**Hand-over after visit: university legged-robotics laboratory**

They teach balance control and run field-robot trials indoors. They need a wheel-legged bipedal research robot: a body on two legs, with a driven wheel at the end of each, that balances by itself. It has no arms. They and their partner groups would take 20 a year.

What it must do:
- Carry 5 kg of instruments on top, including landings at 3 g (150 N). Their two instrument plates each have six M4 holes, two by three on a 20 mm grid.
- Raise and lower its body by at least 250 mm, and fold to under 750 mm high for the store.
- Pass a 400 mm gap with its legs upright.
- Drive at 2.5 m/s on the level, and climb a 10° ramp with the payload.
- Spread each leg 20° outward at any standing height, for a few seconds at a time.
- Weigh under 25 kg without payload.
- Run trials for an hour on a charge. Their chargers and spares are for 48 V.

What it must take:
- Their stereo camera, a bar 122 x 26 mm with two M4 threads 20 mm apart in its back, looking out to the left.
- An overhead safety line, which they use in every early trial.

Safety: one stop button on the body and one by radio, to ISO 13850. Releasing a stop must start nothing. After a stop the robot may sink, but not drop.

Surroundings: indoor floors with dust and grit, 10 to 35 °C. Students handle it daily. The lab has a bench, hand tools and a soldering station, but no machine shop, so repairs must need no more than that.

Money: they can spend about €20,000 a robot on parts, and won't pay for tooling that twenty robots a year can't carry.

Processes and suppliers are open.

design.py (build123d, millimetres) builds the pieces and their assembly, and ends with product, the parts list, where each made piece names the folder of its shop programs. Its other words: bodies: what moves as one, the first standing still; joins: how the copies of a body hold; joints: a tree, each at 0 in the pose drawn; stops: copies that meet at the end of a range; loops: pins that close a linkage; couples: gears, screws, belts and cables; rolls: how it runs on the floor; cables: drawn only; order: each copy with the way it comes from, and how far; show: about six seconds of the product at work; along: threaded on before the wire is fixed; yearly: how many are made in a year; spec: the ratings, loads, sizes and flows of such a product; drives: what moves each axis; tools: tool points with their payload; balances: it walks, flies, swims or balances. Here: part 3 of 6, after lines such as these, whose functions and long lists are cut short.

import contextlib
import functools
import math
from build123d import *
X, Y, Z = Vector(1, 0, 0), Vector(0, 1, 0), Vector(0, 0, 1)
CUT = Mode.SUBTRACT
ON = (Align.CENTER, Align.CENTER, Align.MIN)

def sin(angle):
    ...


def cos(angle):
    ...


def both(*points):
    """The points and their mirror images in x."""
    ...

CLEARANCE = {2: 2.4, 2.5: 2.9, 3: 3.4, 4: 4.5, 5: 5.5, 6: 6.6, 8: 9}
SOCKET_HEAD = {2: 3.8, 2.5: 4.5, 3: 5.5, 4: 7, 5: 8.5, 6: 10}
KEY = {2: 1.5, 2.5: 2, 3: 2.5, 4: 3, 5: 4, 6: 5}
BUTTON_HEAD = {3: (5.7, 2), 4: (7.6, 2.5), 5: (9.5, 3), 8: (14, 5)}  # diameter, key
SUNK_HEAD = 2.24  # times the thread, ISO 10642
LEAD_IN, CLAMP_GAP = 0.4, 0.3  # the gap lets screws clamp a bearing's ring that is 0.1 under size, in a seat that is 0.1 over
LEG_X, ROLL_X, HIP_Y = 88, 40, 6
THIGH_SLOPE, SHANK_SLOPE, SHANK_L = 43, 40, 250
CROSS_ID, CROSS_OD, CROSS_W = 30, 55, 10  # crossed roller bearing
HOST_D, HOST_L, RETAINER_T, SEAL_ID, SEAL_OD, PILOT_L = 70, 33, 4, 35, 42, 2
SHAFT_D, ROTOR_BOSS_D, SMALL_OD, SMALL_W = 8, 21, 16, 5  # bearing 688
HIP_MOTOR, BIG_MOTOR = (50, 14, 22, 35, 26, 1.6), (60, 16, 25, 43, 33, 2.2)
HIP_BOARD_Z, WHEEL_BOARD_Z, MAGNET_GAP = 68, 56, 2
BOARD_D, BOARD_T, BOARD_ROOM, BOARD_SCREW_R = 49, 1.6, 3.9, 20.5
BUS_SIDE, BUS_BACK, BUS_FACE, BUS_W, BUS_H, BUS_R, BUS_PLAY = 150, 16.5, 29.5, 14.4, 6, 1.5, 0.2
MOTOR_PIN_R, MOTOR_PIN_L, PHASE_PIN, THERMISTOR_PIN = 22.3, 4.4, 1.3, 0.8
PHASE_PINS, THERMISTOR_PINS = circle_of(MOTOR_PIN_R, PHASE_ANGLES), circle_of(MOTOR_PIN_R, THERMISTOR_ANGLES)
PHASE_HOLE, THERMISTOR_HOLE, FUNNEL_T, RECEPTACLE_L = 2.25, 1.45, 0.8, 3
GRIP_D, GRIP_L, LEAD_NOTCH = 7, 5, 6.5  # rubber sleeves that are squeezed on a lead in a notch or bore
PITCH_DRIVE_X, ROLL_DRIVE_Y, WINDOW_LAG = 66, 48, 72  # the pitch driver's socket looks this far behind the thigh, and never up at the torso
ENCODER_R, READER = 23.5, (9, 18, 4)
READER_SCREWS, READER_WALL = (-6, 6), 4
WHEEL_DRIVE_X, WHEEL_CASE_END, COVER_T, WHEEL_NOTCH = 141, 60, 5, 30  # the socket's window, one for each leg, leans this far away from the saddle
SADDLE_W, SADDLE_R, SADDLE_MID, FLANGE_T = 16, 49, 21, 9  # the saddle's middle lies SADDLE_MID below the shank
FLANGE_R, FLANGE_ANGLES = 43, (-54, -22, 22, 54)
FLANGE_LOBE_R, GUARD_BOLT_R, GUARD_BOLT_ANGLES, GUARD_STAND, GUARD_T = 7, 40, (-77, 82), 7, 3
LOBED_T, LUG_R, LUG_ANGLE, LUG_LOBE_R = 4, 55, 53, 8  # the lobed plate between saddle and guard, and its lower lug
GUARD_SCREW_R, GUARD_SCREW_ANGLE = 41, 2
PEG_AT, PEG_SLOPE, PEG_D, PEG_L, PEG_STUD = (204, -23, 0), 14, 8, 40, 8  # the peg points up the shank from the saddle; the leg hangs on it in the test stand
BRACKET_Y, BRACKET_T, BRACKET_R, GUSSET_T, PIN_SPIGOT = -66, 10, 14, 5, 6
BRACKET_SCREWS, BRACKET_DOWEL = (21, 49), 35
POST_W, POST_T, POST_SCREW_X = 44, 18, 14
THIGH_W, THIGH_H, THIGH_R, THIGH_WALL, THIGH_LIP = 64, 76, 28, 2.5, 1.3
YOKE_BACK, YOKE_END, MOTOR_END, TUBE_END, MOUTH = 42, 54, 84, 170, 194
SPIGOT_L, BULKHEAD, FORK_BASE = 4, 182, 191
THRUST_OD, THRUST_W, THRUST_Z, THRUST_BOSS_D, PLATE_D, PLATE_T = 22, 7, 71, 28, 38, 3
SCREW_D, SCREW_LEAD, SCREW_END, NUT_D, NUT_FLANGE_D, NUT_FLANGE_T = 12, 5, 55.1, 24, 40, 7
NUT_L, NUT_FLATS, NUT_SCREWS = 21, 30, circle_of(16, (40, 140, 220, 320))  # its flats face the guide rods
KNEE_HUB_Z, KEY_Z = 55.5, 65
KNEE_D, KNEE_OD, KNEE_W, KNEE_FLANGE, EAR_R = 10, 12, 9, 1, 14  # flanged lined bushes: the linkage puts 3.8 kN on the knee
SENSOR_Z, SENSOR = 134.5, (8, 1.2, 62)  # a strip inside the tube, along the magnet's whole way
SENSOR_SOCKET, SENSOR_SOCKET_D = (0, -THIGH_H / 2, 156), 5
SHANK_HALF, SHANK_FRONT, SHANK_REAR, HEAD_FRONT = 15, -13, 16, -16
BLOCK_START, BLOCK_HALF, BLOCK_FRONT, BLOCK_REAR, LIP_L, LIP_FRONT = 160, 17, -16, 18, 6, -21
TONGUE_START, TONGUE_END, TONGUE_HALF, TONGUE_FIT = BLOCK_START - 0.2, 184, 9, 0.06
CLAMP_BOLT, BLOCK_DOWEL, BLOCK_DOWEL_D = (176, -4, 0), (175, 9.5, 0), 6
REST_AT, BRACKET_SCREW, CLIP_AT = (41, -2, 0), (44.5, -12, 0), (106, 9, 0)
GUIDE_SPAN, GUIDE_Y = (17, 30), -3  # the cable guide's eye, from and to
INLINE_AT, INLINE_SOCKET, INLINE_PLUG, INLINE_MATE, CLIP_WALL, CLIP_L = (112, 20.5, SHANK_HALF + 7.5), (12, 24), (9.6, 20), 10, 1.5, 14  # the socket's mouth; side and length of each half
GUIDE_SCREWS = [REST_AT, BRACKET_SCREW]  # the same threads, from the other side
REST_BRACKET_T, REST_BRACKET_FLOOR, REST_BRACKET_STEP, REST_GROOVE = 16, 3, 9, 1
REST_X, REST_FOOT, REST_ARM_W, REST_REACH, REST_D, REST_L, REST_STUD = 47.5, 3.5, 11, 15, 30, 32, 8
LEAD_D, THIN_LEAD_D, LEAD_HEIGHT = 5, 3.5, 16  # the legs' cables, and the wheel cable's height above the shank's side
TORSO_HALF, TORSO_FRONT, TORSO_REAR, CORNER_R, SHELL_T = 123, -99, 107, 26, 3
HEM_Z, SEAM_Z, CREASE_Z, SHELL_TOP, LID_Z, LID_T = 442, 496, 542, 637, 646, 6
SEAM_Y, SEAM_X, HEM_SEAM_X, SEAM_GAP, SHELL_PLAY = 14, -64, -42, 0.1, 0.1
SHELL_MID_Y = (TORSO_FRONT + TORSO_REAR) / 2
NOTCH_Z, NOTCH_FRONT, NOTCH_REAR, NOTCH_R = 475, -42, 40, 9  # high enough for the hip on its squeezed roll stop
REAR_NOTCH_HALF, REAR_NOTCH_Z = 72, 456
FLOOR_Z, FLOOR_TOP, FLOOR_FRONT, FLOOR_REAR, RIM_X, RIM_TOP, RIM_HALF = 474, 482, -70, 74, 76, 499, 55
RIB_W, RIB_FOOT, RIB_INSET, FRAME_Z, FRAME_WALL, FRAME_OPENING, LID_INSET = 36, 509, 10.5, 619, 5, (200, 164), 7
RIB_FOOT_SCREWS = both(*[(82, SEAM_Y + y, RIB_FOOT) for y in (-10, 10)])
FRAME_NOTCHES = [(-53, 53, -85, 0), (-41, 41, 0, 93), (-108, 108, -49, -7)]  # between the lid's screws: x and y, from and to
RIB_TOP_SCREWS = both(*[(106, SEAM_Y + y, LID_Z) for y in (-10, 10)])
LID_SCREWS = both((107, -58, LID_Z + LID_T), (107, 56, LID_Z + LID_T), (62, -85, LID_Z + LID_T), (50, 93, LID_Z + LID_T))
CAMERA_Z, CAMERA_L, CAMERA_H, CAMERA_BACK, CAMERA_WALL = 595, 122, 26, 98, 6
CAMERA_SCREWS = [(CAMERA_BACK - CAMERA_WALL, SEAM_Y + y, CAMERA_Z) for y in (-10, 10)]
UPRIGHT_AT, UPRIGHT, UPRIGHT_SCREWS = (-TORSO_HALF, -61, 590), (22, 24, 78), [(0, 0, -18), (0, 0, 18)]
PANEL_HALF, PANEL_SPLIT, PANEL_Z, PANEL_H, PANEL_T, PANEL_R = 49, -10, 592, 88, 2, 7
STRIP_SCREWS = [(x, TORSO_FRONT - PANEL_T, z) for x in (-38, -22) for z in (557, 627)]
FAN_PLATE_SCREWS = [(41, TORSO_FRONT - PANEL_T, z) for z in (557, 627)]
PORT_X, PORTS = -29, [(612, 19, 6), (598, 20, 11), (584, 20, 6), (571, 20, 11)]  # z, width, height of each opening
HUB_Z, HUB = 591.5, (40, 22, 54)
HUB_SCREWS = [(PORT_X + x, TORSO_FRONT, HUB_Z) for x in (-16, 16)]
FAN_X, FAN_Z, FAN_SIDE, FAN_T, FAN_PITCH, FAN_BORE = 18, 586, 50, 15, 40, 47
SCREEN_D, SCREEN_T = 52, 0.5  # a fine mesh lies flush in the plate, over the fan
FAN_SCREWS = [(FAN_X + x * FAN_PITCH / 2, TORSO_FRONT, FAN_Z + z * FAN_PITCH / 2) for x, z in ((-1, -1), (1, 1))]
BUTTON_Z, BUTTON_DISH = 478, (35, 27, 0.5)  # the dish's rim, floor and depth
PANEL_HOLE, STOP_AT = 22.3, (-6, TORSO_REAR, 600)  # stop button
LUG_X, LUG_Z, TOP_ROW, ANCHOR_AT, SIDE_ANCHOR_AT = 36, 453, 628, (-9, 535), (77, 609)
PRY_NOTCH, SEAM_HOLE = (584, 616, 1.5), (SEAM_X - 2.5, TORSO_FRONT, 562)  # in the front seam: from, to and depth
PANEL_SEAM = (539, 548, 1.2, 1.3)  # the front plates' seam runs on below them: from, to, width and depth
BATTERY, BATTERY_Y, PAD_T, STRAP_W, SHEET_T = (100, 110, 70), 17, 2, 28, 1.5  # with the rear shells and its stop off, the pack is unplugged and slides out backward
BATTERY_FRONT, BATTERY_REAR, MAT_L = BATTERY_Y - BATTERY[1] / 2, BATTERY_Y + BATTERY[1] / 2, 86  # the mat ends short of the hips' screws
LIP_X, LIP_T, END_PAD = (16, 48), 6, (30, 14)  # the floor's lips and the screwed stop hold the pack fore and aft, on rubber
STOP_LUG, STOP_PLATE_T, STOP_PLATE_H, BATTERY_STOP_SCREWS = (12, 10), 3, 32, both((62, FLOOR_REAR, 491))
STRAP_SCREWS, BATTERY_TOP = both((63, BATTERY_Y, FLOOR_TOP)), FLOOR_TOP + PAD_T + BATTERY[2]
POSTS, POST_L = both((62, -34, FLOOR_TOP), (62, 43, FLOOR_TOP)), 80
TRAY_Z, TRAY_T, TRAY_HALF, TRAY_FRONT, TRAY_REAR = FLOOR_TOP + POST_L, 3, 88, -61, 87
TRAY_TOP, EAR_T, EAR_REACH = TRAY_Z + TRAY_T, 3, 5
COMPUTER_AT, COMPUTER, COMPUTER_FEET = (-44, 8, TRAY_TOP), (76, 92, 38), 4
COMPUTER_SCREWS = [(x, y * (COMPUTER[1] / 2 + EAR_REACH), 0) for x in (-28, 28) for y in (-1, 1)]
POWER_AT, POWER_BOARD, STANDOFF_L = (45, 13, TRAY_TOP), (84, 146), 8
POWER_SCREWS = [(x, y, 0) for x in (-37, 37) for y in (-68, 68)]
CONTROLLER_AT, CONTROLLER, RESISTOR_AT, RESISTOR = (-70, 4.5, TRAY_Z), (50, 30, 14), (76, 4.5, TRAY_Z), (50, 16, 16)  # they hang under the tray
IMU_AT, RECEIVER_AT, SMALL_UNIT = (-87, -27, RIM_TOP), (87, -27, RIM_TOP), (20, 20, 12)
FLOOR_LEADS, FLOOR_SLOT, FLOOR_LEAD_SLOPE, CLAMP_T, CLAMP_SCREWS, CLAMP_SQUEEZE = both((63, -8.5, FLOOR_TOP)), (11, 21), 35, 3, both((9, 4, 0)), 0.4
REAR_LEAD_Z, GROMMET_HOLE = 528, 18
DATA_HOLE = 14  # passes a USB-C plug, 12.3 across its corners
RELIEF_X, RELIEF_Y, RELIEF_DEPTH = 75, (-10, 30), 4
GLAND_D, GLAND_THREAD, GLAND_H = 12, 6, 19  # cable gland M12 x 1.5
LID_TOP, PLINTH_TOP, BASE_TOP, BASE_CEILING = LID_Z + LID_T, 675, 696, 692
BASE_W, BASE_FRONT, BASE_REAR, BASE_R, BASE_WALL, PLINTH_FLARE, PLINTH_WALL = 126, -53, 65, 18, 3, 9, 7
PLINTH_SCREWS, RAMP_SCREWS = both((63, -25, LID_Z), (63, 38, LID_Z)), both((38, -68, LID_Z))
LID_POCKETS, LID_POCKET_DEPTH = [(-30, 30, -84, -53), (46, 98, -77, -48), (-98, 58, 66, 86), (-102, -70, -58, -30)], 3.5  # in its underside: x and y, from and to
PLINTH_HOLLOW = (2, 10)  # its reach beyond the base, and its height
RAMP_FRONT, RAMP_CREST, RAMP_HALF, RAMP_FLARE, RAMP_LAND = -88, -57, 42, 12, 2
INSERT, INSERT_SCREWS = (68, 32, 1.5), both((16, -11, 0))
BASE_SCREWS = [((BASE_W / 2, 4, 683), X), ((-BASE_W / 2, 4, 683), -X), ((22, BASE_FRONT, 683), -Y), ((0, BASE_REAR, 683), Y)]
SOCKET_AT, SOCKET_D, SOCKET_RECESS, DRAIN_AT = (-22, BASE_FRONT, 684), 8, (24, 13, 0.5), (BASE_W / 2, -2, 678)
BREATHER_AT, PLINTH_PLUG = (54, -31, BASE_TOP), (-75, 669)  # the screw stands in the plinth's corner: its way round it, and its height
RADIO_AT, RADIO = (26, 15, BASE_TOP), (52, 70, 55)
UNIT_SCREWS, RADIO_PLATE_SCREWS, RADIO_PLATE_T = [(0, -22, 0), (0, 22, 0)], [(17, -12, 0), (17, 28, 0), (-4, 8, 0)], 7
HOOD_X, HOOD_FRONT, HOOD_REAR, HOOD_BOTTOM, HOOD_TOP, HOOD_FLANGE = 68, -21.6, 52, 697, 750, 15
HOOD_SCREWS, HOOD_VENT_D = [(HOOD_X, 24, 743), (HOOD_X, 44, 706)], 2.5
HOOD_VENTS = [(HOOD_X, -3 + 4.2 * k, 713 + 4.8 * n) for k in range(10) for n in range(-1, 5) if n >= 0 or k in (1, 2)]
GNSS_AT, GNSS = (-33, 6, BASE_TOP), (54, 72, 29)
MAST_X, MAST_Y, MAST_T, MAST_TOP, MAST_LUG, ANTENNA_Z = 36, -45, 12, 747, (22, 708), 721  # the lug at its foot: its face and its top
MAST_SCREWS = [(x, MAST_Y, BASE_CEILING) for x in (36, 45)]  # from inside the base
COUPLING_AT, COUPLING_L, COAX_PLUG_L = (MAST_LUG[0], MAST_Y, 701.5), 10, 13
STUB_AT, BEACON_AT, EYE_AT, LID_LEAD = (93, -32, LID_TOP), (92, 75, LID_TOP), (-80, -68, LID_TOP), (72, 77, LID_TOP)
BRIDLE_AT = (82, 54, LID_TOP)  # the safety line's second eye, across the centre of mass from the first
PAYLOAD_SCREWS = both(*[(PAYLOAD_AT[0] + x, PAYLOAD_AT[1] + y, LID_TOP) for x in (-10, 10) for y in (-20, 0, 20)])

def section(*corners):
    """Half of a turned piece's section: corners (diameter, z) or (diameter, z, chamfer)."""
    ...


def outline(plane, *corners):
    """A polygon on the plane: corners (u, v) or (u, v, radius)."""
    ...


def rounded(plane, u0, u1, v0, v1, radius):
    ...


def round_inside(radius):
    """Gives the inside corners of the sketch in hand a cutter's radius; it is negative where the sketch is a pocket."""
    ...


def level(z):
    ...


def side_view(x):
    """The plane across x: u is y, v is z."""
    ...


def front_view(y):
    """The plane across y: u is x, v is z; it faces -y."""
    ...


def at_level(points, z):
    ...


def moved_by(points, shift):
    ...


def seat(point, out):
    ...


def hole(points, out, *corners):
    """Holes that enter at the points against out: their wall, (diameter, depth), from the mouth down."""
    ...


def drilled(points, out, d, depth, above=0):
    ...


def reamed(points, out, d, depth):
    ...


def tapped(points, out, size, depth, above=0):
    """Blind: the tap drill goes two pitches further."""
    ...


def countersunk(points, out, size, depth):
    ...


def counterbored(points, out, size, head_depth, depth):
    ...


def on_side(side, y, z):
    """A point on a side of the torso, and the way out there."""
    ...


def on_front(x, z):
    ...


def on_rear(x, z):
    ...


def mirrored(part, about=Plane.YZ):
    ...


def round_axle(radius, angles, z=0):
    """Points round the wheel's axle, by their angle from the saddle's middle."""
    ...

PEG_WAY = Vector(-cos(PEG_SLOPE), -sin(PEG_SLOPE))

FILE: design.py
def make_wheel_mount():
    """The clamp block on the shank's tongue, and the lobed saddle that holds the wheel drive. Alike on both sides."""
    slot, lip = TONGUE_HALF + TONGUE_FIT / 2, BLOCK_START + LIP_L
    lobes = [(FLANGE_R, FLANGE_ANGLES[:-1], FLANGE_LOBE_R), (GUARD_BOLT_R, GUARD_BOLT_ANGLES, FLANGE_LOBE_R), (LUG_R, [LUG_ANGLE], LUG_LOBE_R)]
    with BuildPart() as mount:
        with BuildSketch():
            with Locations((SHANK_L, 0)):
                Circle(FLANGE_R + 2)
            Polygon((SHANK_L, 0), *[p[:2] for p in round_axle(2 * SADDLE_R, (GUARD_BOLT_ANGLES[1], 135, 225, GUARD_BOLT_ANGLES[0]))], align=None, mode=CUT)
            for radius, angles, size in lobes:
                with Locations(*[Pos(SHANK_L, 0) * Rot(0, 0, 180 + SADDLE_MID + a) * Pos(radius - 10, 0) for a in angles]):
                    SlotCenterToCenter(20, 2 * size)
            with Locations(Pos(PEG_AT) * Rot(0, 0, PEG_SLOPE) * Pos(0, 2)):
                Rectangle(16, 16, align=(Align.MIN, Align.CENTER))
            add(rounded(Plane.XY, SHANK_L - 62, SHANK_L - 36, BLOCK_FRONT, BLOCK_REAR, 0))
            round_inside(3.2)
            with Locations((SHANK_L, 0)):
                Circle(HOST_D / 2 + 0.05, mode=CUT)
        extrude(amount=SADDLE_W / 2, both=True)
        with BuildSketch():
            add(outline(Plane.XY, (BLOCK_START, LIP_FRONT, 1), (lip, LIP_FRONT, 1), (lip, BLOCK_FRONT, 3.2), (SHANK_L - 30, BLOCK_FRONT), (SHANK_L - 30, BLOCK_REAR), (BLOCK_START, BLOCK_REAR, 2)))
            with Locations((SHANK_L, 0)):
                Circle(SADDLE_R + 3, mode=CUT)
        extrude(amount=BLOCK_HALF, both=True)
        extrude(rounded(front_view(SHANK_FRONT - 0.2), BLOCK_START - 10, TONGUE_END + 5, -slot, slot, 5.2), -2 * BLOCK_REAR, mode=CUT)
        drilled(at_level([CLAMP_BOLT], BLOCK_HALF), Z, CLEARANCE[6], 2 * BLOCK_HALF)
        drilled(at_level([BLOCK_DOWEL], BLOCK_HALF), Z, BLOCK_DOWEL_D, 2 * BLOCK_HALF)  # reamed
        drilled([(193.5, 7, BLOCK_HALF)], Z, 6.5, 2 * BLOCK_HALF)
        drilled([(193.5, -6, BLOCK_HALF)], Z, 4.5, 2 * BLOCK_HALF)
        drilled(round_axle(FLANGE_R, FLANGE_ANGLES, SADDLE_W / 2), Z, CLEARANCE[5], SADDLE_W)
        for size, radius, angles in ((5, GUARD_BOLT_R, GUARD_BOLT_ANGLES), (4, LUG_R, [LUG_ANGLE])):
            drilled(round_axle(radius, angles, SADDLE_W / 2), Z, size, SADDLE_W)  # tapped through
        for side in (1, -1):  # for the tip of the guard's small screw
            drilled(round_axle(GUARD_SCREW_R, [GUARD_SCREW_ANGLE], side * SADDLE_W / 2), Z * side, 4.5, 2)
        tapped([PEG_AT], PEG_WAY, 5, PEG_STUD + 1.5)
    return mount.part


def make_peg():
    with BuildPart() as peg:
        revolve(section((0, -PEG_STUD), (5, -PEG_STUD, 0.5), (5, 0), (PEG_D, 0), (PEG_D, PEG_L, 1.5), (0, PEG_L)), Axis.Z)
        with BuildSketch(level(PEG_L)):
            RegularPolygon(KEY[4] / 2, 6, major_radius=False)
        extrude(amount=-3, mode=CUT)
    return peg.part


REST_WAY = Location(REST_AT, (0, 0, SHANK_SLOPE))


def make_right_rest_bracket():
    """A stepped frame on the shank's inboard side, which stays clear of the knee's cheek. z = 0 is that side."""
    with BuildPart() as bracket:
        extrude(outline(Plane.XY, (13, HEAD_FRONT, 2), (50, HEAD_FRONT - 1, 5), (50, -4, 4), (43, 4, 4), (20, 4, 2), (13, -5, 2)), REST_BRACKET_T)
        extrude(outline(level(REST_BRACKET_STEP), (0, -30), (35, -30), (35, -2.5, 3.2), (0, -2.5)), REST_BRACKET_T, mode=CUT)
        extrude(outline(level(REST_BRACKET_FLOOR), (16, -30), (35, -30), (35, -2.5, 3.2), (17.5, -2.5, 3.2), (16, -5)), REST_BRACKET_T, mode=CUT)
        extrude(rounded(Plane(REST_WAY * Pos(0, 0, REST_BRACKET_T - REST_GROOVE)), -20, 20, -REST_ARM_W / 2 - 0.1, REST_ARM_W / 2 + 0.1, 0), REST_GROOVE, mode=CUT)  # keeps the arm from turning
        drilled([(22, -10, REST_BRACKET_FLOOR)], Z, 4.5, REST_BRACKET_FLOOR)
        drilled(at_level([REST_AT, BRACKET_SCREW], REST_BRACKET_T), Z, CLEARANCE[4], REST_BRACKET_T)
    return bracket.part


def make_left_rest_bracket():
    return mirrored(make_right_rest_bracket(), Plane.XY)


def make_rest_arm():
    """Lies in the bracket's groove; x is the way of the rubber rest."""
    axis, half = REST_X - SHANK_HALF - REST_BRACKET_T + REST_GROOVE, REST_ARM_W / 2
    post = REST_REACH - REST_STUD - 0.5
    with BuildPart() as arm:
        extrude(outline(Plane.XZ, (-4.5, 0), (REST_REACH, 0, 3), (REST_REACH, axis + half), (post, axis + half, 3), (post, REST_FOOT, 2.2), (-4.5, REST_FOOT, 1)), half, both=True)
        drilled([(0, 0, REST_FOOT)], Z, CLEARANCE[4], REST_FOOT)
        drilled([(REST_REACH, 0, axis)], X, 6, REST_REACH - post)  # tapped through
    return arm.part


def make_left_cable_guide():
    """On the shank's outboard side: grips the wheel's lead just below the knee pin, behind a flared mouth, so that its slack stays at the knee. z = 0 is that side."""
    (start, end), bore = GUIDE_SPAN, THIN_LEAD_D + 1
    with BuildPart() as guide:
        extrude(outline(Plane.XY, (13, -10, 3), (38, -16.5, 5), (49.5, -16.5, 3), (49.5, GUIDE_Y + 6, 3), (start, GUIDE_Y + 6), (13, GUIDE_Y, 3)), 3)
        with Locations(seat((start, GUIDE_Y, LEAD_HEIGHT), X)):
            Cylinder(6, end - start, align=ON)
        extrude(rounded(Plane.XY, start, end, GUIDE_Y - 6, GUIDE_Y + 6, 0), LEAD_HEIGHT)
        hole([(start, GUIDE_Y, LEAD_HEIGHT)], -X, (bore + 4.5, 0), (bore + 1.5, 2), (bore, 5), (bore, end - start))
        drilled([(end, GUIDE_Y, LEAD_HEIGHT)], X, GRIP_D - 0.7, GRIP_L)
        drilled(at_level(GUIDE_SCREWS, 3), Z, CLEARANCE[4], 3)
    return guide.part


def make_right_cable_guide():
    return mirrored(make_left_cable_guide(), Plane.XY)


def square(x, side, radius=1):
    """A section of the wheel's inline plug, whose axis is x."""
    return rounded(side_view(x), -side / 2, side / 2, -side / 2, side / 2, radius)


def make_left_cable_clip():
    """The socket of the wheel's leads is bonded in it, with its latch left free. z = 0 is the shank's outboard side."""
    (x, y, z), (side, length) = INLINE_AT, INLINE_SOCKET
    half, start = side / 2 + CLIP_WALL, x + length - CLIP_L
    with BuildPart() as clip:
        extrude(rounded(Plane.XY, CLIP_AT[0] - 5, start + 4, CLIP_AT[1] - 5, y - side / 2 - 0.3, 3), 3)
        extrude(rounded(side_view(start), y - half, y + half, 0, z - SHANK_HALF + half, 2), CLIP_L)
        extrude(rounded(Plane.XY, start, start + CLIP_L, CLIP_AT[1] - 5, y - side / 2 - 0.3, 0), 3)
        with Locations((0, y, z - SHANK_HALF)):
            add(extrude(square(start, side + 0.1), CLIP_L, mode=Mode.PRIVATE), mode=CUT)
        drilled(at_level([CLIP_AT], 3), Z, CLEARANCE[4], 3)
    return clip.part


def make_right_cable_clip():
    return mirrored(make_left_cable_clip(), Plane.XY)


# ================================================================ torso, in the robot's frame
def torso_plan(z, inset=0):
    half, front, rear = on_side(1, 0, z)[0].X - inset, on_front(0, z)[0].Y + inset, on_rear(0, z)[0].Y - inset
    return rounded(level(z), -half, half, front, rear, CORNER_R - inset / 2)


@functools.cache
def torso_skin():
    with BuildPart() as skin:
        loft([torso_plan(HEM_Z), torso_plan(CREASE_Z)], ruled=True)
        extrude(torso_plan(CREASE_Z), SHELL_TOP - SEAM_GAP - CREASE_Z)
    return skin.part


@functools.cache
def torso_room(play=0):
    """What the shells enclose."""
    with BuildPart() as room:
        extrude(rounded(level(HEM_Z - 20), CORNER_R - TORSO_HALF, TORSO_HALF - CORNER_R, TORSO_FRONT + CORNER_R, TORSO_REAR - CORNER_R, 0), LID_Z - HEM_Z + 20)
        for point, out in (on_side(1, 0, HEM_Z), on_side(-1, 0, HEM_Z), on_front(0, HEM_Z), on_rear(0, HEM_Z)):
            split(bisect_by=Plane(point - out * CORNER_R, z_dir=out), keep=Keep.BOTTOM)
        offset(amount=CORNER_R - SHELL_T - play, kind=Kind.ARC)
    return room.part


def side_screws(side, *places):
    return [on_side(side, y, z) for y, z in places]


FRAME_SCREWS = {"front": side_screws(1, (-56, TOP_ROW), (1, TOP_ROW)) + [on_front(92, 624), on_front(65, 623)], "corner": side_screws(-1, (-40, TOP_ROW), (1, TOP_ROW)) + [on_front(-92, 624)],
                "rear": [on_side(side, 71, TOP_ROW) for side in (1, -1)] + [on_rear(x, TOP_ROW) for x in (65, -65)]}
RIB_SCREWS = {"front": [on_side(1, SEAM_Y - 11.5, 556)], "corner": [on_side(-1, SEAM_Y - 11.5, 556)], "rear": [on_side(side, SEAM_Y + 11.5, 556) for side in (1, -1)]}
RIM_SCREWS = {"front": side_screws(1, (-18, 485)), "corner": side_screws(-1, (-18, 485), (-45, 485)),
              "rear": [place for side in (1, -1) for place in side_screws(side, (21, 486), (43, 481), (49, 490))]}
LUG_SCREWS = [on_front(x, LUG_Z) for x in (LUG_X, -LUG_X)]
REAR_LEADS = [on_rear(x, REAR_LEAD_Z) for x in (ROLL_X, -ROLL_X)]
ANCHORS = {"front": on_front(*ANCHOR_AT), "rear": on_side(1, *SIDE_ANCHOR_AT)}
HIP_SCREWS = both(*[(x, BRACKET_Y + BRACKET_T / 2, FLOOR_TOP) for x in BRACKET_SCREWS], *[(ROLL_X + x, ROLL_DRIVE_Y + POST_T / 2, FLOOR_TOP) for x in (POST_SCREW_X, -POST_SCREW_X)])
HIP_DOWELS = both((BRACKET_DOWEL, BRACKET_Y + BRACKET_T / 2, FLOOR_Z), (ROLL_X, ROLL_DRIVE_Y + POST_T / 2, FLOOR_Z))


def ears(size):
    return both((size[0] / 2 + EAR_REACH, 0, 0))


def lengthwise(point, out=Z):
    """The place of a small unit whose ears lie fore and aft."""
    return Location(Plane(point, x_dir=Y, z_dir=out))


def ear_holes(size, point):
    return [tuple((lengthwise(point) * Pos(ear)).position) for ear in ears(size)]


def everywhere(screws):
    return [place for places in screws.values() for place in places]


def shell(upper, where, hollow):
    """The part of the torso's wall between its seams, with the notches of its edges."""
    low, high = (SEAM_Z + SEAM_GAP, LID_Z) if upper else (HEM_Z - 1, SEAM_Z - SEAM_GAP)
    side = {"front": 1, "corner": -1, "rear": 0}[where]
    with BuildPart() as wall:
        add(torso_skin())
        extrude(rounded(level(low), -200, 200, *((-200, SEAM_Y - SEAM_GAP) if side else (SEAM_Y + SEAM_GAP, 200)), 0), high - low, mode=Mode.INTERSECT)
        if side:
            seam = [(HEM_SEAM_X + side * SEAM_GAP, HEM_Z), (SEAM_X + side * SEAM_GAP, CREASE_Z, 30), (SEAM_X + side * SEAM_GAP, LID_Z)]
            extrude(outline(front_view(0), *seam, (side * 200, LID_Z), (side * 200, HEM_Z)), 200, both=True, mode=Mode.INTERSECT)
        for way in () if upper else (1, -1):
            rise = NOTCH_Z - HEM_Z + 3
            extrude(outline(side_view(way * ROLL_X), (NOTCH_FRONT - 1.1 * rise, NOTCH_Z - rise), (NOTCH_FRONT, NOTCH_Z, NOTCH_R), (NOTCH_REAR, NOTCH_Z, NOTCH_R), (NOTCH_REAR, NOTCH_Z - rise)), 200, dir=X * way, mode=CUT)
        if where == "rear" and not upper:
            extrude(rounded(front_view(0), -REAR_NOTCH_HALF, REAR_NOTCH_HALF, HEM_Z - 20, REAR_NOTCH_Z, NOTCH_R), -200, mode=CUT)  # for the roll drives
        if hollow:
            add(torso_room(), mode=CUT)
            if upper and side >= 0:
                with BuildSketch(side_view(CAMERA_BACK)):
                    with Locations((SEAM_Y, CAMERA_Z)):
                        SlotOverall(CAMERA_L + 0.6, CAMERA_H + 0.6)
                extrude(amount=TORSO_HALF, mode=CUT)
            for point, out in (FRAME_SCREWS[where] + RIB_SCREWS[where] if upper else RIM_SCREWS[where]):
                countersunk([point], out, 3, SHELL_T + 1)
    return wall.part


def port_openings(y, grow=0):
    with BuildSketch(front_view(y)) as openings:
        for z, width, depth in PORTS:
            with Locations((PORT_X, z)):
                RectangleRounded(width + 2 * grow, depth + 2 * grow, 2 + grow)
    return openings.sketch


def make_upper_front_shell(hollow=True, seam=False):
    with BuildPart() as front:
        add(shell(True, "front", hollow))
        if hollow or seam:
            low, high, width, depth = PANEL_SEAM
            with BuildSketch(front_view(TORSO_FRONT)):
                with Locations((PANEL_SPLIT, (low + high) / 2)):
                    SlotOverall(high - low, width, rotation=90)
            extrude(amount=-depth, mode=CUT)
        if hollow:
            extrude(rounded(front_view(TORSO_FRONT), PORT_X - 11, PORT_X + 11, HUB_Z - 27.5, HUB_Z + 25, 4.5), -SHELL_T, mode=CUT)  # behind the port strip
            drilled([(FAN_X, TORSO_FRONT, FAN_Z)], -Y, FAN_BORE, SHELL_T)
            countersunk(HUB_SCREWS + FAN_SCREWS, -Y, 3, SHELL_T)
            drilled([(x, TORSO_FRONT, z) for x, _, z in STRIP_SCREWS + FAN_PLATE_SCREWS], -Y, 3, SHELL_T)  # tapped through
            point, out = ANCHORS["front"]
            countersunk([point], out, 3, SHELL_T + 1)
    return front.part


def make_upper_corner_shell(hollow=True):
    with BuildPart() as corner:
        add(shell(True, "corner", hollow))
        if hollow:
            drilled(moved_by(UPRIGHT_SCREWS, UPRIGHT_AT), -X, CLEARANCE[3], SHELL_T)
            drilled([UPRIGHT_AT], -X, DATA_HOLE, SHELL_T)
            drilled([SEAM_HOLE], -Y, 2, SHELL_T)
            low, high, depth = PRY_NOTCH
            with BuildSketch(front_view(TORSO_FRONT)):
                with Locations((SEAM_X, (low + high) / 2)):
                    Rectangle(2 * depth, high - low)
            extrude(amount=-SHELL_T, mode=CUT)
    return corner.part


def make_upper_rear_shell(hollow=True):
    with BuildPart() as rear:
        add(shell(True, "rear", hollow))
        if hollow:
            drilled([STOP_AT], Y, PANEL_HOLE, SHELL_T)
            for point, out in REAR_LEADS:
                drilled([point], out, GROMMET_HOLE, SHELL_T + 1)
            point, out = ANCHORS["rear"]
            countersunk([point], out, 3, SHELL_T + 1)
    return rear.part


def make_lower_front_shell(hollow=True):
    with BuildPart() as front:
        add(shell(False, "front", hollow))
        (point, out), (rim, floor, depth) = on_front(0, BUTTON_Z), BUTTON_DISH
        hole([point], out, (rim, 0), (floor, depth))
        if hollow:
            drilled([point], out, PANEL_HOLE, SHELL_T + 1)
            for point, out in LUG_SCREWS:
                countersunk([point], out, 3, SHELL_T + 1)
    return front.part


def make_lower_corner_shell(hollow=True):
    return shell(False, "corner", hollow)


def make_lower_rear_shell(hollow=True):
    return shell(False, "rear", hollow)


def floor_slot(plane, play=0):
    half_x, half_y = (side / 2 - play for side in FLOOR_SLOT)
    return rounded(plane, -half_x, half_x, -half_y, half_y, half_x - 0.3)


FLOOR_LEAD = Location(Plane((0, 0, (FLOOR_Z - FLOOR_TOP) / 2), x_dir=X, z_dir=(0, cos(FLOOR_LEAD_SLOPE), -sin(FLOOR_LEAD_SLOPE))))  # the loom's way through its clamp


def make_floor_clamp():  # the loom is pushed in between its jaws, which the floor's slot then holds shut on it; nothing stands out under the floor
    half = CLAMP_SCREWS[0][0] + 3.5
    with BuildPart() as clamp:
        extrude(floor_slot(Plane.XY, 0.1), FLOOR_Z - FLOOR_TOP)
        extrude(rounded(Plane.XY, -half, half, -FLOOR_SLOT[1] / 2 - 0.5, FLOOR_SLOT[1] / 2 + 0.5, 3), CLAMP_T)
        with BuildSketch(Plane(FLOOR_LEAD)):
            Circle((LEAD_D - CLAMP_SQUEEZE) / 2)
            Rectangle(LEAD_D - 1.2, FLOOR_SLOT[1], align=(Align.CENTER, Align.MAX))
        extrude(amount=FLOOR_SLOT[1], both=True, mode=CUT)
        drilled(CLAMP_SCREWS, -Z, CLEARANCE[3], CLAMP_T)
    return clamp.part


def make_floor():
    with BuildPart() as floor:
        extrude(rounded(level(FLOOR_Z), -TORSO_HALF, TORSO_HALF, FLOOR_FRONT, FLOOR_REAR, 0), FLOOR_TOP - FLOOR_Z)
        for side in (1, -1):
            extrude(rounded(level(FLOOR_TOP), *sorted((side * RIM_X, side * 2 * TORSO_HALF)), -RIM_HALF, RIM_HALF, 4), RIM_TOP - FLOOR_TOP)
            extrude(rounded(level(FLOOR_TOP), *sorted(side * x for x in LIP_X), BATTERY_FRONT - PAD_T - LIP_T, BATTERY_FRONT - PAD_T, 1), RIM_TOP - FLOOR_TOP)
        for x, y, _ in BATTERY_STOP_SCREWS:
            extrude(rounded(level(FLOOR_TOP), x - STOP_LUG[0] / 2, x + STOP_LUG[0] / 2, y - STOP_LUG[1], y, 1), RIM_TOP - FLOOR_TOP)
        add(torso_room(SHELL_PLAY), mode=Mode.INTERSECT)
        extrude(rounded(level(FLOOR_Z), -14, 14, 2 * FLOOR_FRONT, -39, 6), RIM_TOP - FLOOR_Z, mode=CUT)  # for the button and the encoder leads
        for x in (-42, 6):
            extrude(rounded(level(FLOOR_Z), x, x + 36, -26, 40, 9), RIM_TOP - FLOOR_Z, mode=CUT)
        for side in (1, -1):  # room for the leg's cable when the hip rolls out
            extrude(rounded(level(FLOOR_Z), *sorted((side * RELIEF_X, side * 2 * TORSO_HALF)), *RELIEF_Y, 6), RELIEF_DEPTH, mode=CUT)
        countersunk(HIP_SCREWS, Z, 5, FLOOR_TOP - FLOOR_Z)
        reamed(HIP_DOWELS, -Z, 4, FLOOR_TOP - FLOOR_Z)
        drilled(POSTS + STRAP_SCREWS, Z, 4, FLOOR_TOP - FLOOR_Z)  # tapped through
        drilled(BATTERY_STOP_SCREWS, Y, 4, STOP_LUG[1])  # tapped through
        tapped(ear_holes(SMALL_UNIT, IMU_AT) + ear_holes(SMALL_UNIT, RECEIVER_AT), Z, 3, 4.5)
        for point in FLOOR_LEADS:
            extrude(floor_slot(Plane(point)), FLOOR_Z - FLOOR_TOP, mode=CUT)
            drilled(moved_by(CLAMP_SCREWS, point), Z, 3, FLOOR_TOP - FLOOR_Z)  # tapped through
        tapped(at_level(RIB_FOOT_SCREWS, RIM_TOP), Z, 4, 7)
        for point, out in everywhere(RIM_SCREWS):
            tapped([point], out, 3, 11)
    return floor.part


def make_side_rib():  # drawn on the left; it steps in behind the camera
    top, inner, back = TORSO_HALF - RIB_INSET, TORSO_HALF - 11, CAMERA_BACK - CAMERA_WALL
    low, high = CAMERA_Z - CAMERA_H / 2 - 6, CAMERA_Z + CAMERA_H / 2 + 6
    with BuildPart() as rib:
        extrude(outline(front_view(SEAM_Y), (RIM_X, RIM_TOP), (TORSO_HALF, RIM_TOP), (TORSO_HALF, low - 6), (CAMERA_BACK, low, 5), (CAMERA_BACK, high, 5), (top, high + 7), (top, SHELL_TOP), (100, SHELL_TOP),
                        (back, high + 6, 5), (back, low - 5, 5), (inner, low - 11, 5), (inner, CREASE_Z, 12), (97, RIB_FOOT, 5), (RIM_X, RIB_FOOT)), RIB_W / 2, both=True)
        add(torso_room(SHELL_PLAY), mode=Mode.INTERSECT)
        drilled(RIB_FOOT_SCREWS[::2], Z, CLEARANCE[4], RIB_FOOT - RIM_TOP)
        tapped(at_level(RIB_TOP_SCREWS[::2], SHELL_TOP), Z, 4, 8.5)
        drilled(CAMERA_SCREWS, -X, CLEARANCE[4], CAMERA_WALL)
        drilled([point for point, out in everywhere(RIB_SCREWS) if out.X > 0], X, 3, 11.5)  # tapped through
    return rib.part


def make_top_frame():
    inset = SHELL_T + SHELL_PLAY

    def spigot(z, by):
        return rounded(level(z), by - TORSO_HALF, TORSO_HALF - by, TORSO_FRONT + by, TORSO_REAR - by, CORNER_R - by)

    with BuildPart() as frame:
        loft([torso_plan(SHELL_TOP), torso_plan(LID_Z, LID_INSET)], ruled=True)
        extrude(spigot(FRAME_Z, inset), SHELL_TOP - FRAME_Z)
        extrude(spigot(FRAME_Z, inset + FRAME_WALL), SHELL_TOP - FRAME_Z, mode=CUT)
        extrude(rounded(level(FRAME_Z), -FRAME_OPENING[0] / 2, FRAME_OPENING[0] / 2, SHELL_MID_Y - FRAME_OPENING[1] / 2, SHELL_MID_Y + FRAME_OPENING[1] / 2, 15), LID_Z - FRAME_Z, mode=CUT)
        for notch in FRAME_NOTCHES:
            extrude(rounded(level(FRAME_Z), *notch, 10.5), LID_Z - FRAME_Z, mode=CUT)
        counterbored(RIB_TOP_SCREWS, Z, 4, 4.2, LID_Z - SHELL_TOP)
        drilled(at_level(LID_SCREWS, LID_Z), Z, 4, LID_Z - SHELL_TOP)  # tapped through
        for point, out in everywhere(FRAME_SCREWS):
            drilled([point], out, 3, inset + FRAME_WALL + 0.2)  # tapped through
        drilled([p for p in STRIP_SCREWS + FAN_PLATE_SCREWS if p[2] > FRAME_Z], -Y, CLEARANCE[3], PANEL_T + inset + FRAME_WALL + 0.2)  # the tips of the front plates' screws end in these
    return frame.part


def base_plan(z, grow=0):
    return rounded(level(z), -BASE_W / 2 - grow, BASE_W / 2 + grow, BASE_FRONT - grow, BASE_REAR + grow, BASE_R + grow)


def make_lid():
    with BuildPart() as lid:
        extrude(torso_plan(LID_Z, LID_INSET), LID_T)
        extrude(base_plan(LID_Z, -PLINTH_WALL), LID_T, mode=CUT)
        for pocket in LID_POCKETS:
            extrude(rounded(level(LID_Z), *pocket, 8.5), LID_POCKET_DEPTH, mode=CUT)
        countersunk(LID_SCREWS, Z, 4, LID_T)
        drilled(PLINTH_SCREWS + RAMP_SCREWS, -Z, CLEARANCE[4], LID_T)
        drilled([STUB_AT, BEACON_AT, EYE_AT, BRIDLE_AT], Z, 6, LID_T)  # tapped through
        drilled(PAYLOAD_SCREWS, Z, 4, LID_T)  # tapped through
        drilled([LID_LEAD], Z, GLAND_D, LID_T)  # tapped through
    return lid.part


def panel(left, right):
    with BuildSketch(front_view(TORSO_FRONT)) as shape:
        add(rounded(Plane.XY, -PANEL_HALF, PANEL_HALF, PANEL_Z - PANEL_H / 2, PANEL_Z + PANEL_H / 2, PANEL_R))
        add(rounded(Plane.XY, left, right, HEM_Z, LID_Z, 0), mode=Mode.INTERSECT)
    return shape.sketch


def make_port_strip():
    with BuildPart() as strip:
        extrude(panel(-TORSO_HALF, PANEL_SPLIT - 0.3), PANEL_T)
        extrude(port_openings(TORSO_FRONT), PANEL_T, mode=CUT)
        drilled(STRIP_SCREWS, -Y, CLEARANCE[3], PANEL_T)
    return strip.part


def make_fan_plate():
    with BuildPart() as plate:
        extrude(panel(PANEL_SPLIT + 0.3, TORSO_HALF), PANEL_T)
        drilled(FAN_PLATE_SCREWS, -Y, CLEARANCE[3], PANEL_T)
        hole([(FAN_X, TORSO_FRONT - PANEL_T, FAN_Z)], -Y, (SCREEN_D + 0.2, 0), (SCREEN_D + 0.2, SCREEN_T), (FAN_BORE - 1, SCREEN_T), (FAN_BORE - 1, PANEL_T))
    return plate.part


def bent_strip(plane, *corners):
    """The section of a bent sheet round its middle line; the inside radius is one thickness."""
    with BuildSketch(plane) as strip:
        with BuildLine():
            FilletPolyline(*corners, radius=1.5 * SHEET_T)
        trace(line_width=SHEET_T)
    return strip.sketch


STRAP_LINE = [(side * x, z) for side in (-1, 1) for x, z in [(STRAP_SCREWS[0][0] + 7, FLOOR_TOP + SHEET_T / 2), (BATTERY[0] / 2 + 0.5 + SHEET_T / 2, FLOOR_TOP + SHEET_T / 2),
                                                               (BATTERY[0] / 2 + 0.5 + SHEET_T / 2, BATTERY_TOP + PAD_T + SHEET_T / 2)][::-side]]


def make_battery_strap():
    with BuildPart() as strap:
        extrude(bent_strip(front_view(BATTERY_Y), *STRAP_LINE), STRAP_W / 2, both=True)
        drilled(STRAP_SCREWS, -Z, CLEARANCE[4], SHEET_T)
    return strap.part


def make_battery_stop():
    half = BATTERY_STOP_SCREWS[0][0] + STOP_LUG[0] / 2
    with BuildPart() as stop:
        extrude(rounded(front_view(FLOOR_REAR), -half, half, FLOOR_TOP + PAD_T, FLOOR_TOP + PAD_T + STOP_PLATE_H, 4), -STOP_PLATE_T)
        drilled(BATTERY_STOP_SCREWS, -Y, CLEARANCE[4], STOP_PLATE_T)
    return stop.part


TRAY_THREADS = at_level(moved_by(COMPUTER_SCREWS, COMPUTER_AT) + moved_by(POWER_SCREWS, POWER_AT) + ear_holes(CONTROLLER, CONTROLLER_AT) + ear_holes(RESISTOR, RESISTOR_AT), TRAY_TOP)


def make_tray():
    with BuildPart() as tray:
        extrude(rounded(level(TRAY_Z), -TRAY_HALF, TRAY_HALF, TRAY_FRONT, TRAY_REAR, 6), TRAY_T)
        for window in ((-52, -6, -32, 50), (6, 52, -44, 70), (-80, -8, 67, 80)):
            extrude(rounded(level(TRAY_Z), *window, 6), TRAY_T, mode=CUT)
        drilled(at_level(POSTS, TRAY_TOP), Z, CLEARANCE[4], TRAY_T)
        drilled(TRAY_THREADS, Z, 3, TRAY_T)  # tapped through
    return tray.part


def make_power_board():
    with BuildPart() as board:
        extrude(rounded(Plane.XY, -POWER_BOARD[0] / 2, POWER_BOARD[0] / 2, -POWER_BOARD[1] / 2, POWER_BOARD[1] / 2, 3), BOARD_T)
        drilled(POWER_SCREWS, -Z, 3.2, BOARD_T)
    return board.part


# ================================================================ top module
def plinth_body():
    with BuildPart() as body:
        loft([base_plan(LID_TOP, PLINTH_FLARE), base_plan(PLINTH_TOP)], ruled=True)
    return body.part


def on_plinth_corner(angle, z):
    """A point on the plinth's front left corner, and the way out there."""
    lean = PLINTH_FLARE / (PLINTH_TOP - LID_TOP)
    way = Vector(cos(angle), sin(angle))
    return Vector(BASE_W / 2 - BASE_R, BASE_FRONT + BASE_R, z) + way * (BASE_R + lean * (PLINTH_TOP - z)), (way + Z * lean).normalized()

def make_plinth():
    with BuildPart() as plinth:
        add(plinth_body())
        extrude(base_plan(PLINTH_TOP, -BASE_WALL - 0.1), BASE_CEILING - 4 - PLINTH_TOP)
        extrude(base_plan(LID_TOP, -PLINTH_WALL), BASE_TOP - LID_TOP, mode=CUT)
        with BuildSketch(level(LID_TOP)):  # under its slope, between its screws
            add(base_plan(0, PLINTH_HOLLOW[0]))
            with Locations(*at_level(PLINTH_SCREWS, 0)):
                Circle(6, mode=CUT)
            round_inside(-4.2)
        extrude(amount=PLINTH_HOLLOW[1], mode=CUT)
        extrude(rounded(level(PLINTH_TOP), SOCKET_AT[0] - 9, SOCKET_AT[0] + 9, BASE_FRONT, 0, 0), BASE_TOP - PLINTH_TOP, mode=CUT)  # for the socket
        tapped(at_level(PLINTH_SCREWS, LID_TOP), -Z, 4, 7)
        for point, out in BASE_SCREWS:
            drilled([point], out, 3, PLINTH_WALL + 0.2)  # tapped through
        drilled([DRAIN_AT], X, 3.5, PLINTH_WALL + 0.2)
        point, out = on_plinth_corner(*PLINTH_PLUG)
        hole([point], out, (SUNK_HEAD * 3, 0), (3, (SUNK_HEAD - 1) * 3 / 2), (3, PLINTH_WALL + 4.5))  # tapped through
    return plinth.part


RAMP_SLOPE = math.degrees(math.atan2(PLINTH_TOP - LID_TOP - RAMP_LAND, RAMP_CREST - RAMP_FRONT))
INSERT_AT = Pos(0, (RAMP_FRONT + RAMP_CREST) / 2, (LID_TOP + RAMP_LAND + PLINTH_TOP) / 2) * Rot(RAMP_SLOPE, 0, 0) * Pos(0, 0, -INSERT[2])


def insert_plan(plane, play=0):
    return rounded(plane, -INSERT[0] / 2 - play, INSERT[0] / 2 + play, -INSERT[1] / 2 - play, INSERT[1] / 2 + play, 3 + play)


def make_ramp(recess=True):
    foot, land = RAMP_HALF + RAMP_FLARE, LID_TOP + RAMP_LAND
    with BuildPart() as ramp:
        extrude(outline(side_view(0), (RAMP_FRONT, LID_TOP), (BASE_FRONT - PLINTH_FLARE - 0.1, LID_TOP), (BASE_FRONT - 0.1, PLINTH_TOP), (RAMP_CREST, PLINTH_TOP), (RAMP_FRONT, land)), foot, both=True)
        extrude(outline(front_view(0), (-foot, LID_TOP), (foot, LID_TOP), (foot, land), (RAMP_HALF, PLINTH_TOP), (-RAMP_HALF, PLINTH_TOP), (-foot, land)), 100, mode=Mode.INTERSECT)
        tapped(at_level(RAMP_SCREWS, LID_TOP), -Z, 4, 7)
        if recess:
            extrude(insert_plan(Plane(INSERT_AT), 0.2), 2 * INSERT[2], mode=CUT)
            tapped([(INSERT_AT * Pos(p)).position for p in INSERT_SCREWS], Plane(INSERT_AT).z_dir, 2, 3)
    return ramp.part


def make_ramp_insert():
    with BuildPart() as insert:
        extrude(insert_plan(Plane.XY), INSERT[2])
        drilled(INSERT_SCREWS, -Z, CLEARANCE[2], INSERT[2])
    return insert.part


def make_module_base():
    with BuildPart() as base:
        extrude(base_plan(PLINTH_TOP), BASE_TOP - PLINTH_TOP)
        extrude(base_plan(PLINTH_TOP, -BASE_WALL), BASE_CEILING - PLINTH_TOP, mode=CUT)
        for point, out in BASE_SCREWS:
            countersunk([point], out, 3, BASE_WALL)
        (x, y, z), (width, height, depth) = SOCKET_AT, SOCKET_RECESS
        extrude(rounded(front_view(y), x - width / 2, x + width / 2, z - height / 2, z + height / 2, 3.5), -depth, mode=CUT)
        drilled([SOCKET_AT], -Y, SOCKET_D + 0.2, BASE_WALL)
        drilled([DRAIN_AT], X, 3.5, BASE_WALL)
        drilled(moved_by(UNIT_SCREWS, RADIO_AT) + moved_by(UNIT_SCREWS, GNSS_AT), Z, CLEARANCE[4], BASE_TOP - BASE_CEILING)
        drilled([RADIO_AT, GNSS_AT], Z, DATA_HOLE, BASE_TOP - BASE_CEILING)
        drilled([BREATHER_AT], Z, 6, BASE_TOP - BASE_CEILING)  # tapped through
        drilled(at_level(MAST_SCREWS, BASE_TOP), Z, CLEARANCE[3], BASE_TOP - BASE_CEILING)
    return base.part


def make_radio_plate():  # on the radio's top, about its middle
    with BuildPart() as plate:
        extrude(rounded(Plane.XY, -12, RADIO[0] / 2, -20, RADIO[1] / 2, 4), RADIO_PLATE_T)
        counterbored(at_level(RADIO_PLATE_SCREWS, RADIO_PLATE_T), Z, 3, 3.2, RADIO_PLATE_T)
        extrude(rounded(level(3), RADIO[0] / 2 - 4, RADIO[0], 12, 20, 2.5), RADIO_PLATE_T, mode=CUT)
    return plate.part


HOOD_LINE = [(HOOD_X - HOOD_FLANGE, HOOD_FRONT + SHEET_T / 2), (HOOD_X - SHEET_T / 2, HOOD_FRONT + SHEET_T / 2), (HOOD_X - SHEET_T / 2, HOOD_REAR - SHEET_T / 2), (HOOD_X - 9, HOOD_REAR - SHEET_T / 2)]


def make_vent_hood():
    with BuildPart() as hood:
        extrude(bent_strip(level(HOOD_BOTTOM), *HOOD_LINE), HOOD_TOP - HOOD_BOTTOM, dir=Z)
        drilled(HOOD_SCREWS, X, CLEARANCE[3], SHEET_T)
        drilled(HOOD_VENTS, X, HOOD_VENT_D, SHEET_T)
    return hood.part


def make_antenna_bracket():
    face, top = MAST_LUG
    with BuildPart() as bracket:
        extrude(outline(front_view(MAST_Y), (face, BASE_TOP), (50, BASE_TOP), (50, ANTENNA_Z + 8, 20), (53, MAST_TOP, 2), (MAST_X, MAST_TOP, 2), (MAST_X, top, 1.7), (face, top, 2.5)), MAST_T / 2, both=True)
        extrude(rounded(front_view(MAST_Y - MAST_T / 2), 41, 47, 707, 716, 2), -2, mode=CUT)
        drilled([(47, MAST_Y - MAST_T / 2, 742)], -Y, 3.5, MAST_T)
        tapped(at_level(MAST_SCREWS, BASE_TOP), -Z, 3, 7.5)
        tapped([COUPLING_AT], -X, 6, LID_T + 0.5)
        counterbored([(50, MAST_Y, ANTENNA_Z)], X, 4, 4.2, 50 - MAST_X)
    return bracket.part


# ================================================================ bought parts
def screw(size, length, key, key_depth, *head):
    tip = 0.12 * size
    with BuildPart() as bolt:
        revolve(section((0, -length), (size, -length, tip), *head), Axis.Z)
        with BuildSketch(level(head[-1][1])):
            RegularPolygon(key / 2, 6, major_radius=False)
        extrude(amount=-key_depth, mode=CUT)
    return bolt.part


def make_socket_screw(size, length):
    return screw(size, length, KEY[size], 0.55 * size, (size, 0), (SOCKET_HEAD[size], 0), (SOCKET_HEAD[size], size, 0.1 * size), (0, size))


def make_sunk_screw(size, length):
    head = SUNK_HEAD * size
    return screw(size, length, BUTTON_HEAD[size][1], 0.45 * size, (size, (size - head) / 2), (head, 0), (0, 0))


def make_button_screw(size, length):
    head, key = BUTTON_HEAD[size]
    return screw(size, length, key, 0.35 * size, (size, 0), (head, 0), (head, 0.08 * size), (0.86 * head, 0.27 * size), (0.66 * head, 0.44 * size), (1.25 * key, 0.55 * size), (0, 0.55 * size))


def make_pan_screw(length):  # M2
    return screw(2, length, 1.2, 0.9, (2, 0), (4, 0), (4, 1.6, 0.8), (0, 1.6))


def make_nut(size, across, height):
    with BuildPart() as nut:
        with BuildSketch():
            RegularPolygon(across / 2, 6, major_radius=False)
            Circle(size / 2, mode=CUT)
        extrude(amount=height)
    return nut.part


def make_standoff(size, across, length, stud):
    with BuildPart() as standoff:
        with BuildSketch():
            RegularPolygon(across / 2, 6, major_radius=False)
        extrude(amount=length)
        drilled([(0, 0, length)], Z, size, min(length - 1, 10) if stud else length)
        if stud:
            revolve(section((0, -stud), (size, -stud, 0.4), (size, 0), (0, 0)), Axis.Z)
    return standoff.part


def make_sleeve(bore, outer, length):
    """Bushes, washers, spacers, buffers and other plain rings."""
    with BuildPart() as sleeve:
        revolve(section((bore, 0), (outer, 0), (outer, length), (bore, length)), Axis.Z)
    return sleeve.part


def make_dowel(d, length):
    with BuildPart() as dowel:
        revolve(section((0, 0), (d, 0, 0.1 * d), (d, length, 0.1 * d), (0, length)), Axis.Z)
    return dowel.part


def make_disc(d, height):
    with BuildPart() as disc:
        Cylinder(d / 2, height, align=ON)
    return disc.part


def make_pinion_bush():
    with BuildPart() as bush:
        revolve(section((4.01, 0), (8, 0), (8, 4), (4.01, 4, 0.6)), Axis.Z)
    return bush.part


def make_knee_bush():  # its flange lies at z = 0
    flange = KNEE_OD + 6
    with BuildPart() as bush:
        revolve(section((KNEE_D + 0.02, 0), (flange, 0), (flange, KNEE_FLANGE), (KNEE_OD, KNEE_FLANGE), (KNEE_OD, KNEE_W, 0.4), (KNEE_D + 0.02, KNEE_W)), Axis.Z)
    return bush.part


def make_slider_sensor():  # in the thigh's frame
    width, thick, length = SENSOR
    wall = THIGH_WALL - THIGH_H / 2
    with BuildPart() as sensor:
        extrude(rounded(level(SENSOR_Z), -width / 2, width / 2, wall, wall + thick, 0), length / 2, both=True)
        with Locations(seat((0, wall, SENSOR_SOCKET[2]), -Y)):
            Cylinder(SENSOR_SOCKET_D / 2, THIGH_WALL + 1, align=ON)
    return sensor.part


def make_block(length, width, height):
    with BuildPart() as block:
        Box(length, width, height, align=ON)
    return block.part


def make_notch_plug():  # shuts the notch that the other leg would use; bedded in silicone adhesive, it stands 0.4 above it. In the socket's frame
    with BuildPart() as plug:
        extrude(rounded(side_view(BIG_MOTOR[0] / 2), -BUS_W / 2 - BUS_PLAY, BUS_W / 2 + BUS_PLAY, -BUS_PLAY, WHEEL_CASE_END - WHEEL_BOARD_Z - BOARD_T + 0.4, 0), 4)
    return plug.part


def make_inner_ring(bore, outer, width):
    track = bore + 0.32 * (outer - bore)
    with BuildPart() as ring:
        revolve(section((bore, 0, 0.2), (track, 0), (track, width), (bore, width, 0.2)), Axis.Z)
    return ring.part


def make_outer_ring(bore, outer, width):
    """With its balls and shields."""
    track, shield = bore + 0.32 * (outer - bore) + 0.2, bore + 0.74 * (outer - bore)
    with BuildPart() as ring:
        revolve(section((track, 0.3), (shield, 0.3), (shield, 0), (outer, 0, 0.3), (outer, width, 0.3), (shield, width), (shield, width - 0.3), (track, width - 0.3)), Axis.Z)
    return ring.part


ROLLER_CIRCLE, ROLLER_V = 42.1, 2.7  # of the crossed roller bearing


def make_roller_outer_ring():
    track, mid = ROLLER_CIRCLE + 0.5, CROSS_W / 2
    with BuildPart() as ring:
        revolve(section((track, 0), (CROSS_OD, 0, 0.5), (CROSS_OD, CROSS_W, 0.5), (track, CROSS_W), (track, mid + ROLLER_V), (track + 2 * ROLLER_V, mid), (track, mid - ROLLER_V)), Axis.Z)
    return ring.part


def make_roller_inner_ring():  # the rollers are drawn as one ridge on it
    track, mid = ROLLER_CIRCLE - 0.5, CROSS_W / 2
    with BuildPart() as ring:
        revolve(section((CROSS_ID, 0, 0.5), (track, 0), (track, mid - ROLLER_V), (ROLLER_CIRCLE, mid - ROLLER_V), (ROLLER_CIRCLE + 2 * ROLLER_V, mid), (ROLLER_CIRCLE, mid + ROLLER_V), (track, mid + ROLLER_V),
                        (track, CROSS_W), (CROSS_ID, CROSS_W, 0.5)), Axis.Z)
    return ring.part


def make_lip_seal():
    width = RETAINER_T - 0.5
    with BuildPart() as seal:
        revolve(section((SEAL_ID + 1.5, 0), (SEAL_OD, 0), (SEAL_OD, width), (SEAL_OD - 2, width), (SEAL_OD - 2, 1), (SEAL_ID + 3, 1), (SEAL_ID + 2, 3), (SEAL_ID, 2.4)), Axis.Z)
    return seal.part


def make_stator(motor):
    outer, stack, _, bore, *_ = motor
    with BuildPart() as stator:
        add(make_sleeve(bore, outer, stack))
        with PolarLocations(bore / 2, 18):
            Box(2.4, 1.2, stack, align=ON, mode=CUT)
    return stator.part


def make_windings(motor):
    outer, stack, length, bore, _, rim = motor
    tall, wide = (length - stack) / 2, outer - 2 * rim
    with BuildPart() as windings:
        for start, end in ((0, -tall), (stack, stack + tall)):
            revolve(section((bore + 2.6, start), (wide, start), (wide, end, 0.3 * tall), (bore + 2.6, end, 0.3 * tall)), Axis.Z)
        top = stack + tall
        revolve(section((bore, top - 1.5), (wide, top - 1.5), (wide, top), (bore, top)), Axis.Z)  # the terminal ring
        for pins, d in ((PHASE_PINS, PHASE_PIN), (THERMISTOR_PINS, THERMISTOR_PIN)):
            with Locations(*at_level(pins, top - 1)):
                add(make_dowel(d, MOTOR_PIN_L + 1))
    return windings.part


def make_receptacle(pin, hole_d):  # z = 0 is the board's underside. Four leaves spring against the pin
    flange, body, throat, r = hole_d + 0.75, hole_d - 0.05, pin + 0.1, pin / 2
    with BuildPart() as receptacle:
        revolve(section((flange - 0.3, -FUNNEL_T), (flange, -FUNNEL_T), (flange, 0), (body, 0), (body, RECEPTACLE_L), (body - 0.3, RECEPTACLE_L), (body - 0.3, 0.3), (throat, 0.3), (throat, 0)), Axis.Z)
        leaf = outline(Plane.XZ, (r + 0.06, 0.2), (r + 0.14, 0.2), (r + 0.04, 1.3), (r + 0.04, 1.7), (r - 0.04, 1.7), (r - 0.04, 1.3))
        leaf = extrude(leaf, pin / 5, both=True, mode=Mode.PRIVATE)
        with PolarLocations(0, 4):
            add(leaf)
    return receptacle.part


def make_rotor(motor):
    _, stack, _, gap_d, bore, _ = motor
    with BuildPart() as rotor:
        revolve(section((bore, -2), (gap_d - 1.2, -2), (gap_d - 1.2, stack + 2), (bore, stack + 2)), Axis.Z)
        with PolarLocations(gap_d / 2, 20):
            Box(5, 0.5, 2 * (stack + 2), mode=CUT)  # between the magnets
    return rotor.part


def make_read_head():
    with BuildPart() as head:
        extrude(rounded(Plane.XY, -READER[0] / 2, READER[0] / 2, -READER[1] / 2, READER[1] / 2, 2.5), READER[2])
        counterbored([(0, v, READER[2]) for v in READER_SCREWS], Z, 2, 1.7, READER[2])
    return head.part


SCREW_SHOULDER, KEY_L, MAGNET_SUNK = THRUST_Z + 2 * THRUST_W, 8, 1.5


def key_seat(plane):
    with BuildSketch(plane) as shape:
        SlotOverall(KEY_L, 2, rotation=90)
    return shape.sketch


def make_ball_screw():  # in the thigh's frame
    start, end = MOTOR_END + SPIGOT_L + 0.5, BULKHEAD - 1
    with BuildPart() as spindle:
        revolve(section((0, SCREW_END + MAGNET_SUNK), (6.05, SCREW_END + MAGNET_SUNK), (6.05, SCREW_END), (SHAFT_D, SCREW_END, 0.3), (SHAFT_D, SCREW_SHOULDER), (11, SCREW_SHOULDER), (11, start), (SCREW_D, start),
                        (SCREW_D, end), (10, end), (10, BULKHEAD), (SHAFT_D, BULKHEAD), (SHAFT_D, BULKHEAD + SMALL_W, LEAD_IN), (0, BULKHEAD + SMALL_W)), Axis.Z)
        extrude(key_seat(side_view(SHAFT_D / 2 - 1.2).shift_origin((SHAFT_D / 2 - 1.2, 0, KEY_Z))), 2, mode=CUT)
    return spindle.part


def make_key():
    with BuildPart() as key:
        extrude(key_seat(Plane.YZ), 2)
    return key.part


def make_ball_nut():  # z = 0 is the face of its flange that bears on the slider
    with BuildPart() as nut:
        add(make_sleeve(SCREW_D + 0.1, NUT_D - 0.02, NUT_L))
        with BuildSketch():
            Circle(NUT_FLANGE_D / 2)
            Rectangle(NUT_FLANGE_D, NUT_FLATS, mode=Mode.INTERSECT)
            Circle(SCREW_D / 2 + 0.05, mode=CUT)
        extrude(amount=-NUT_FLANGE_T)
        counterbored(at_level(NUT_SCREWS, -NUT_FLANGE_T), -Z, 4, 4.2, NUT_FLANGE_T)
    return nut.part
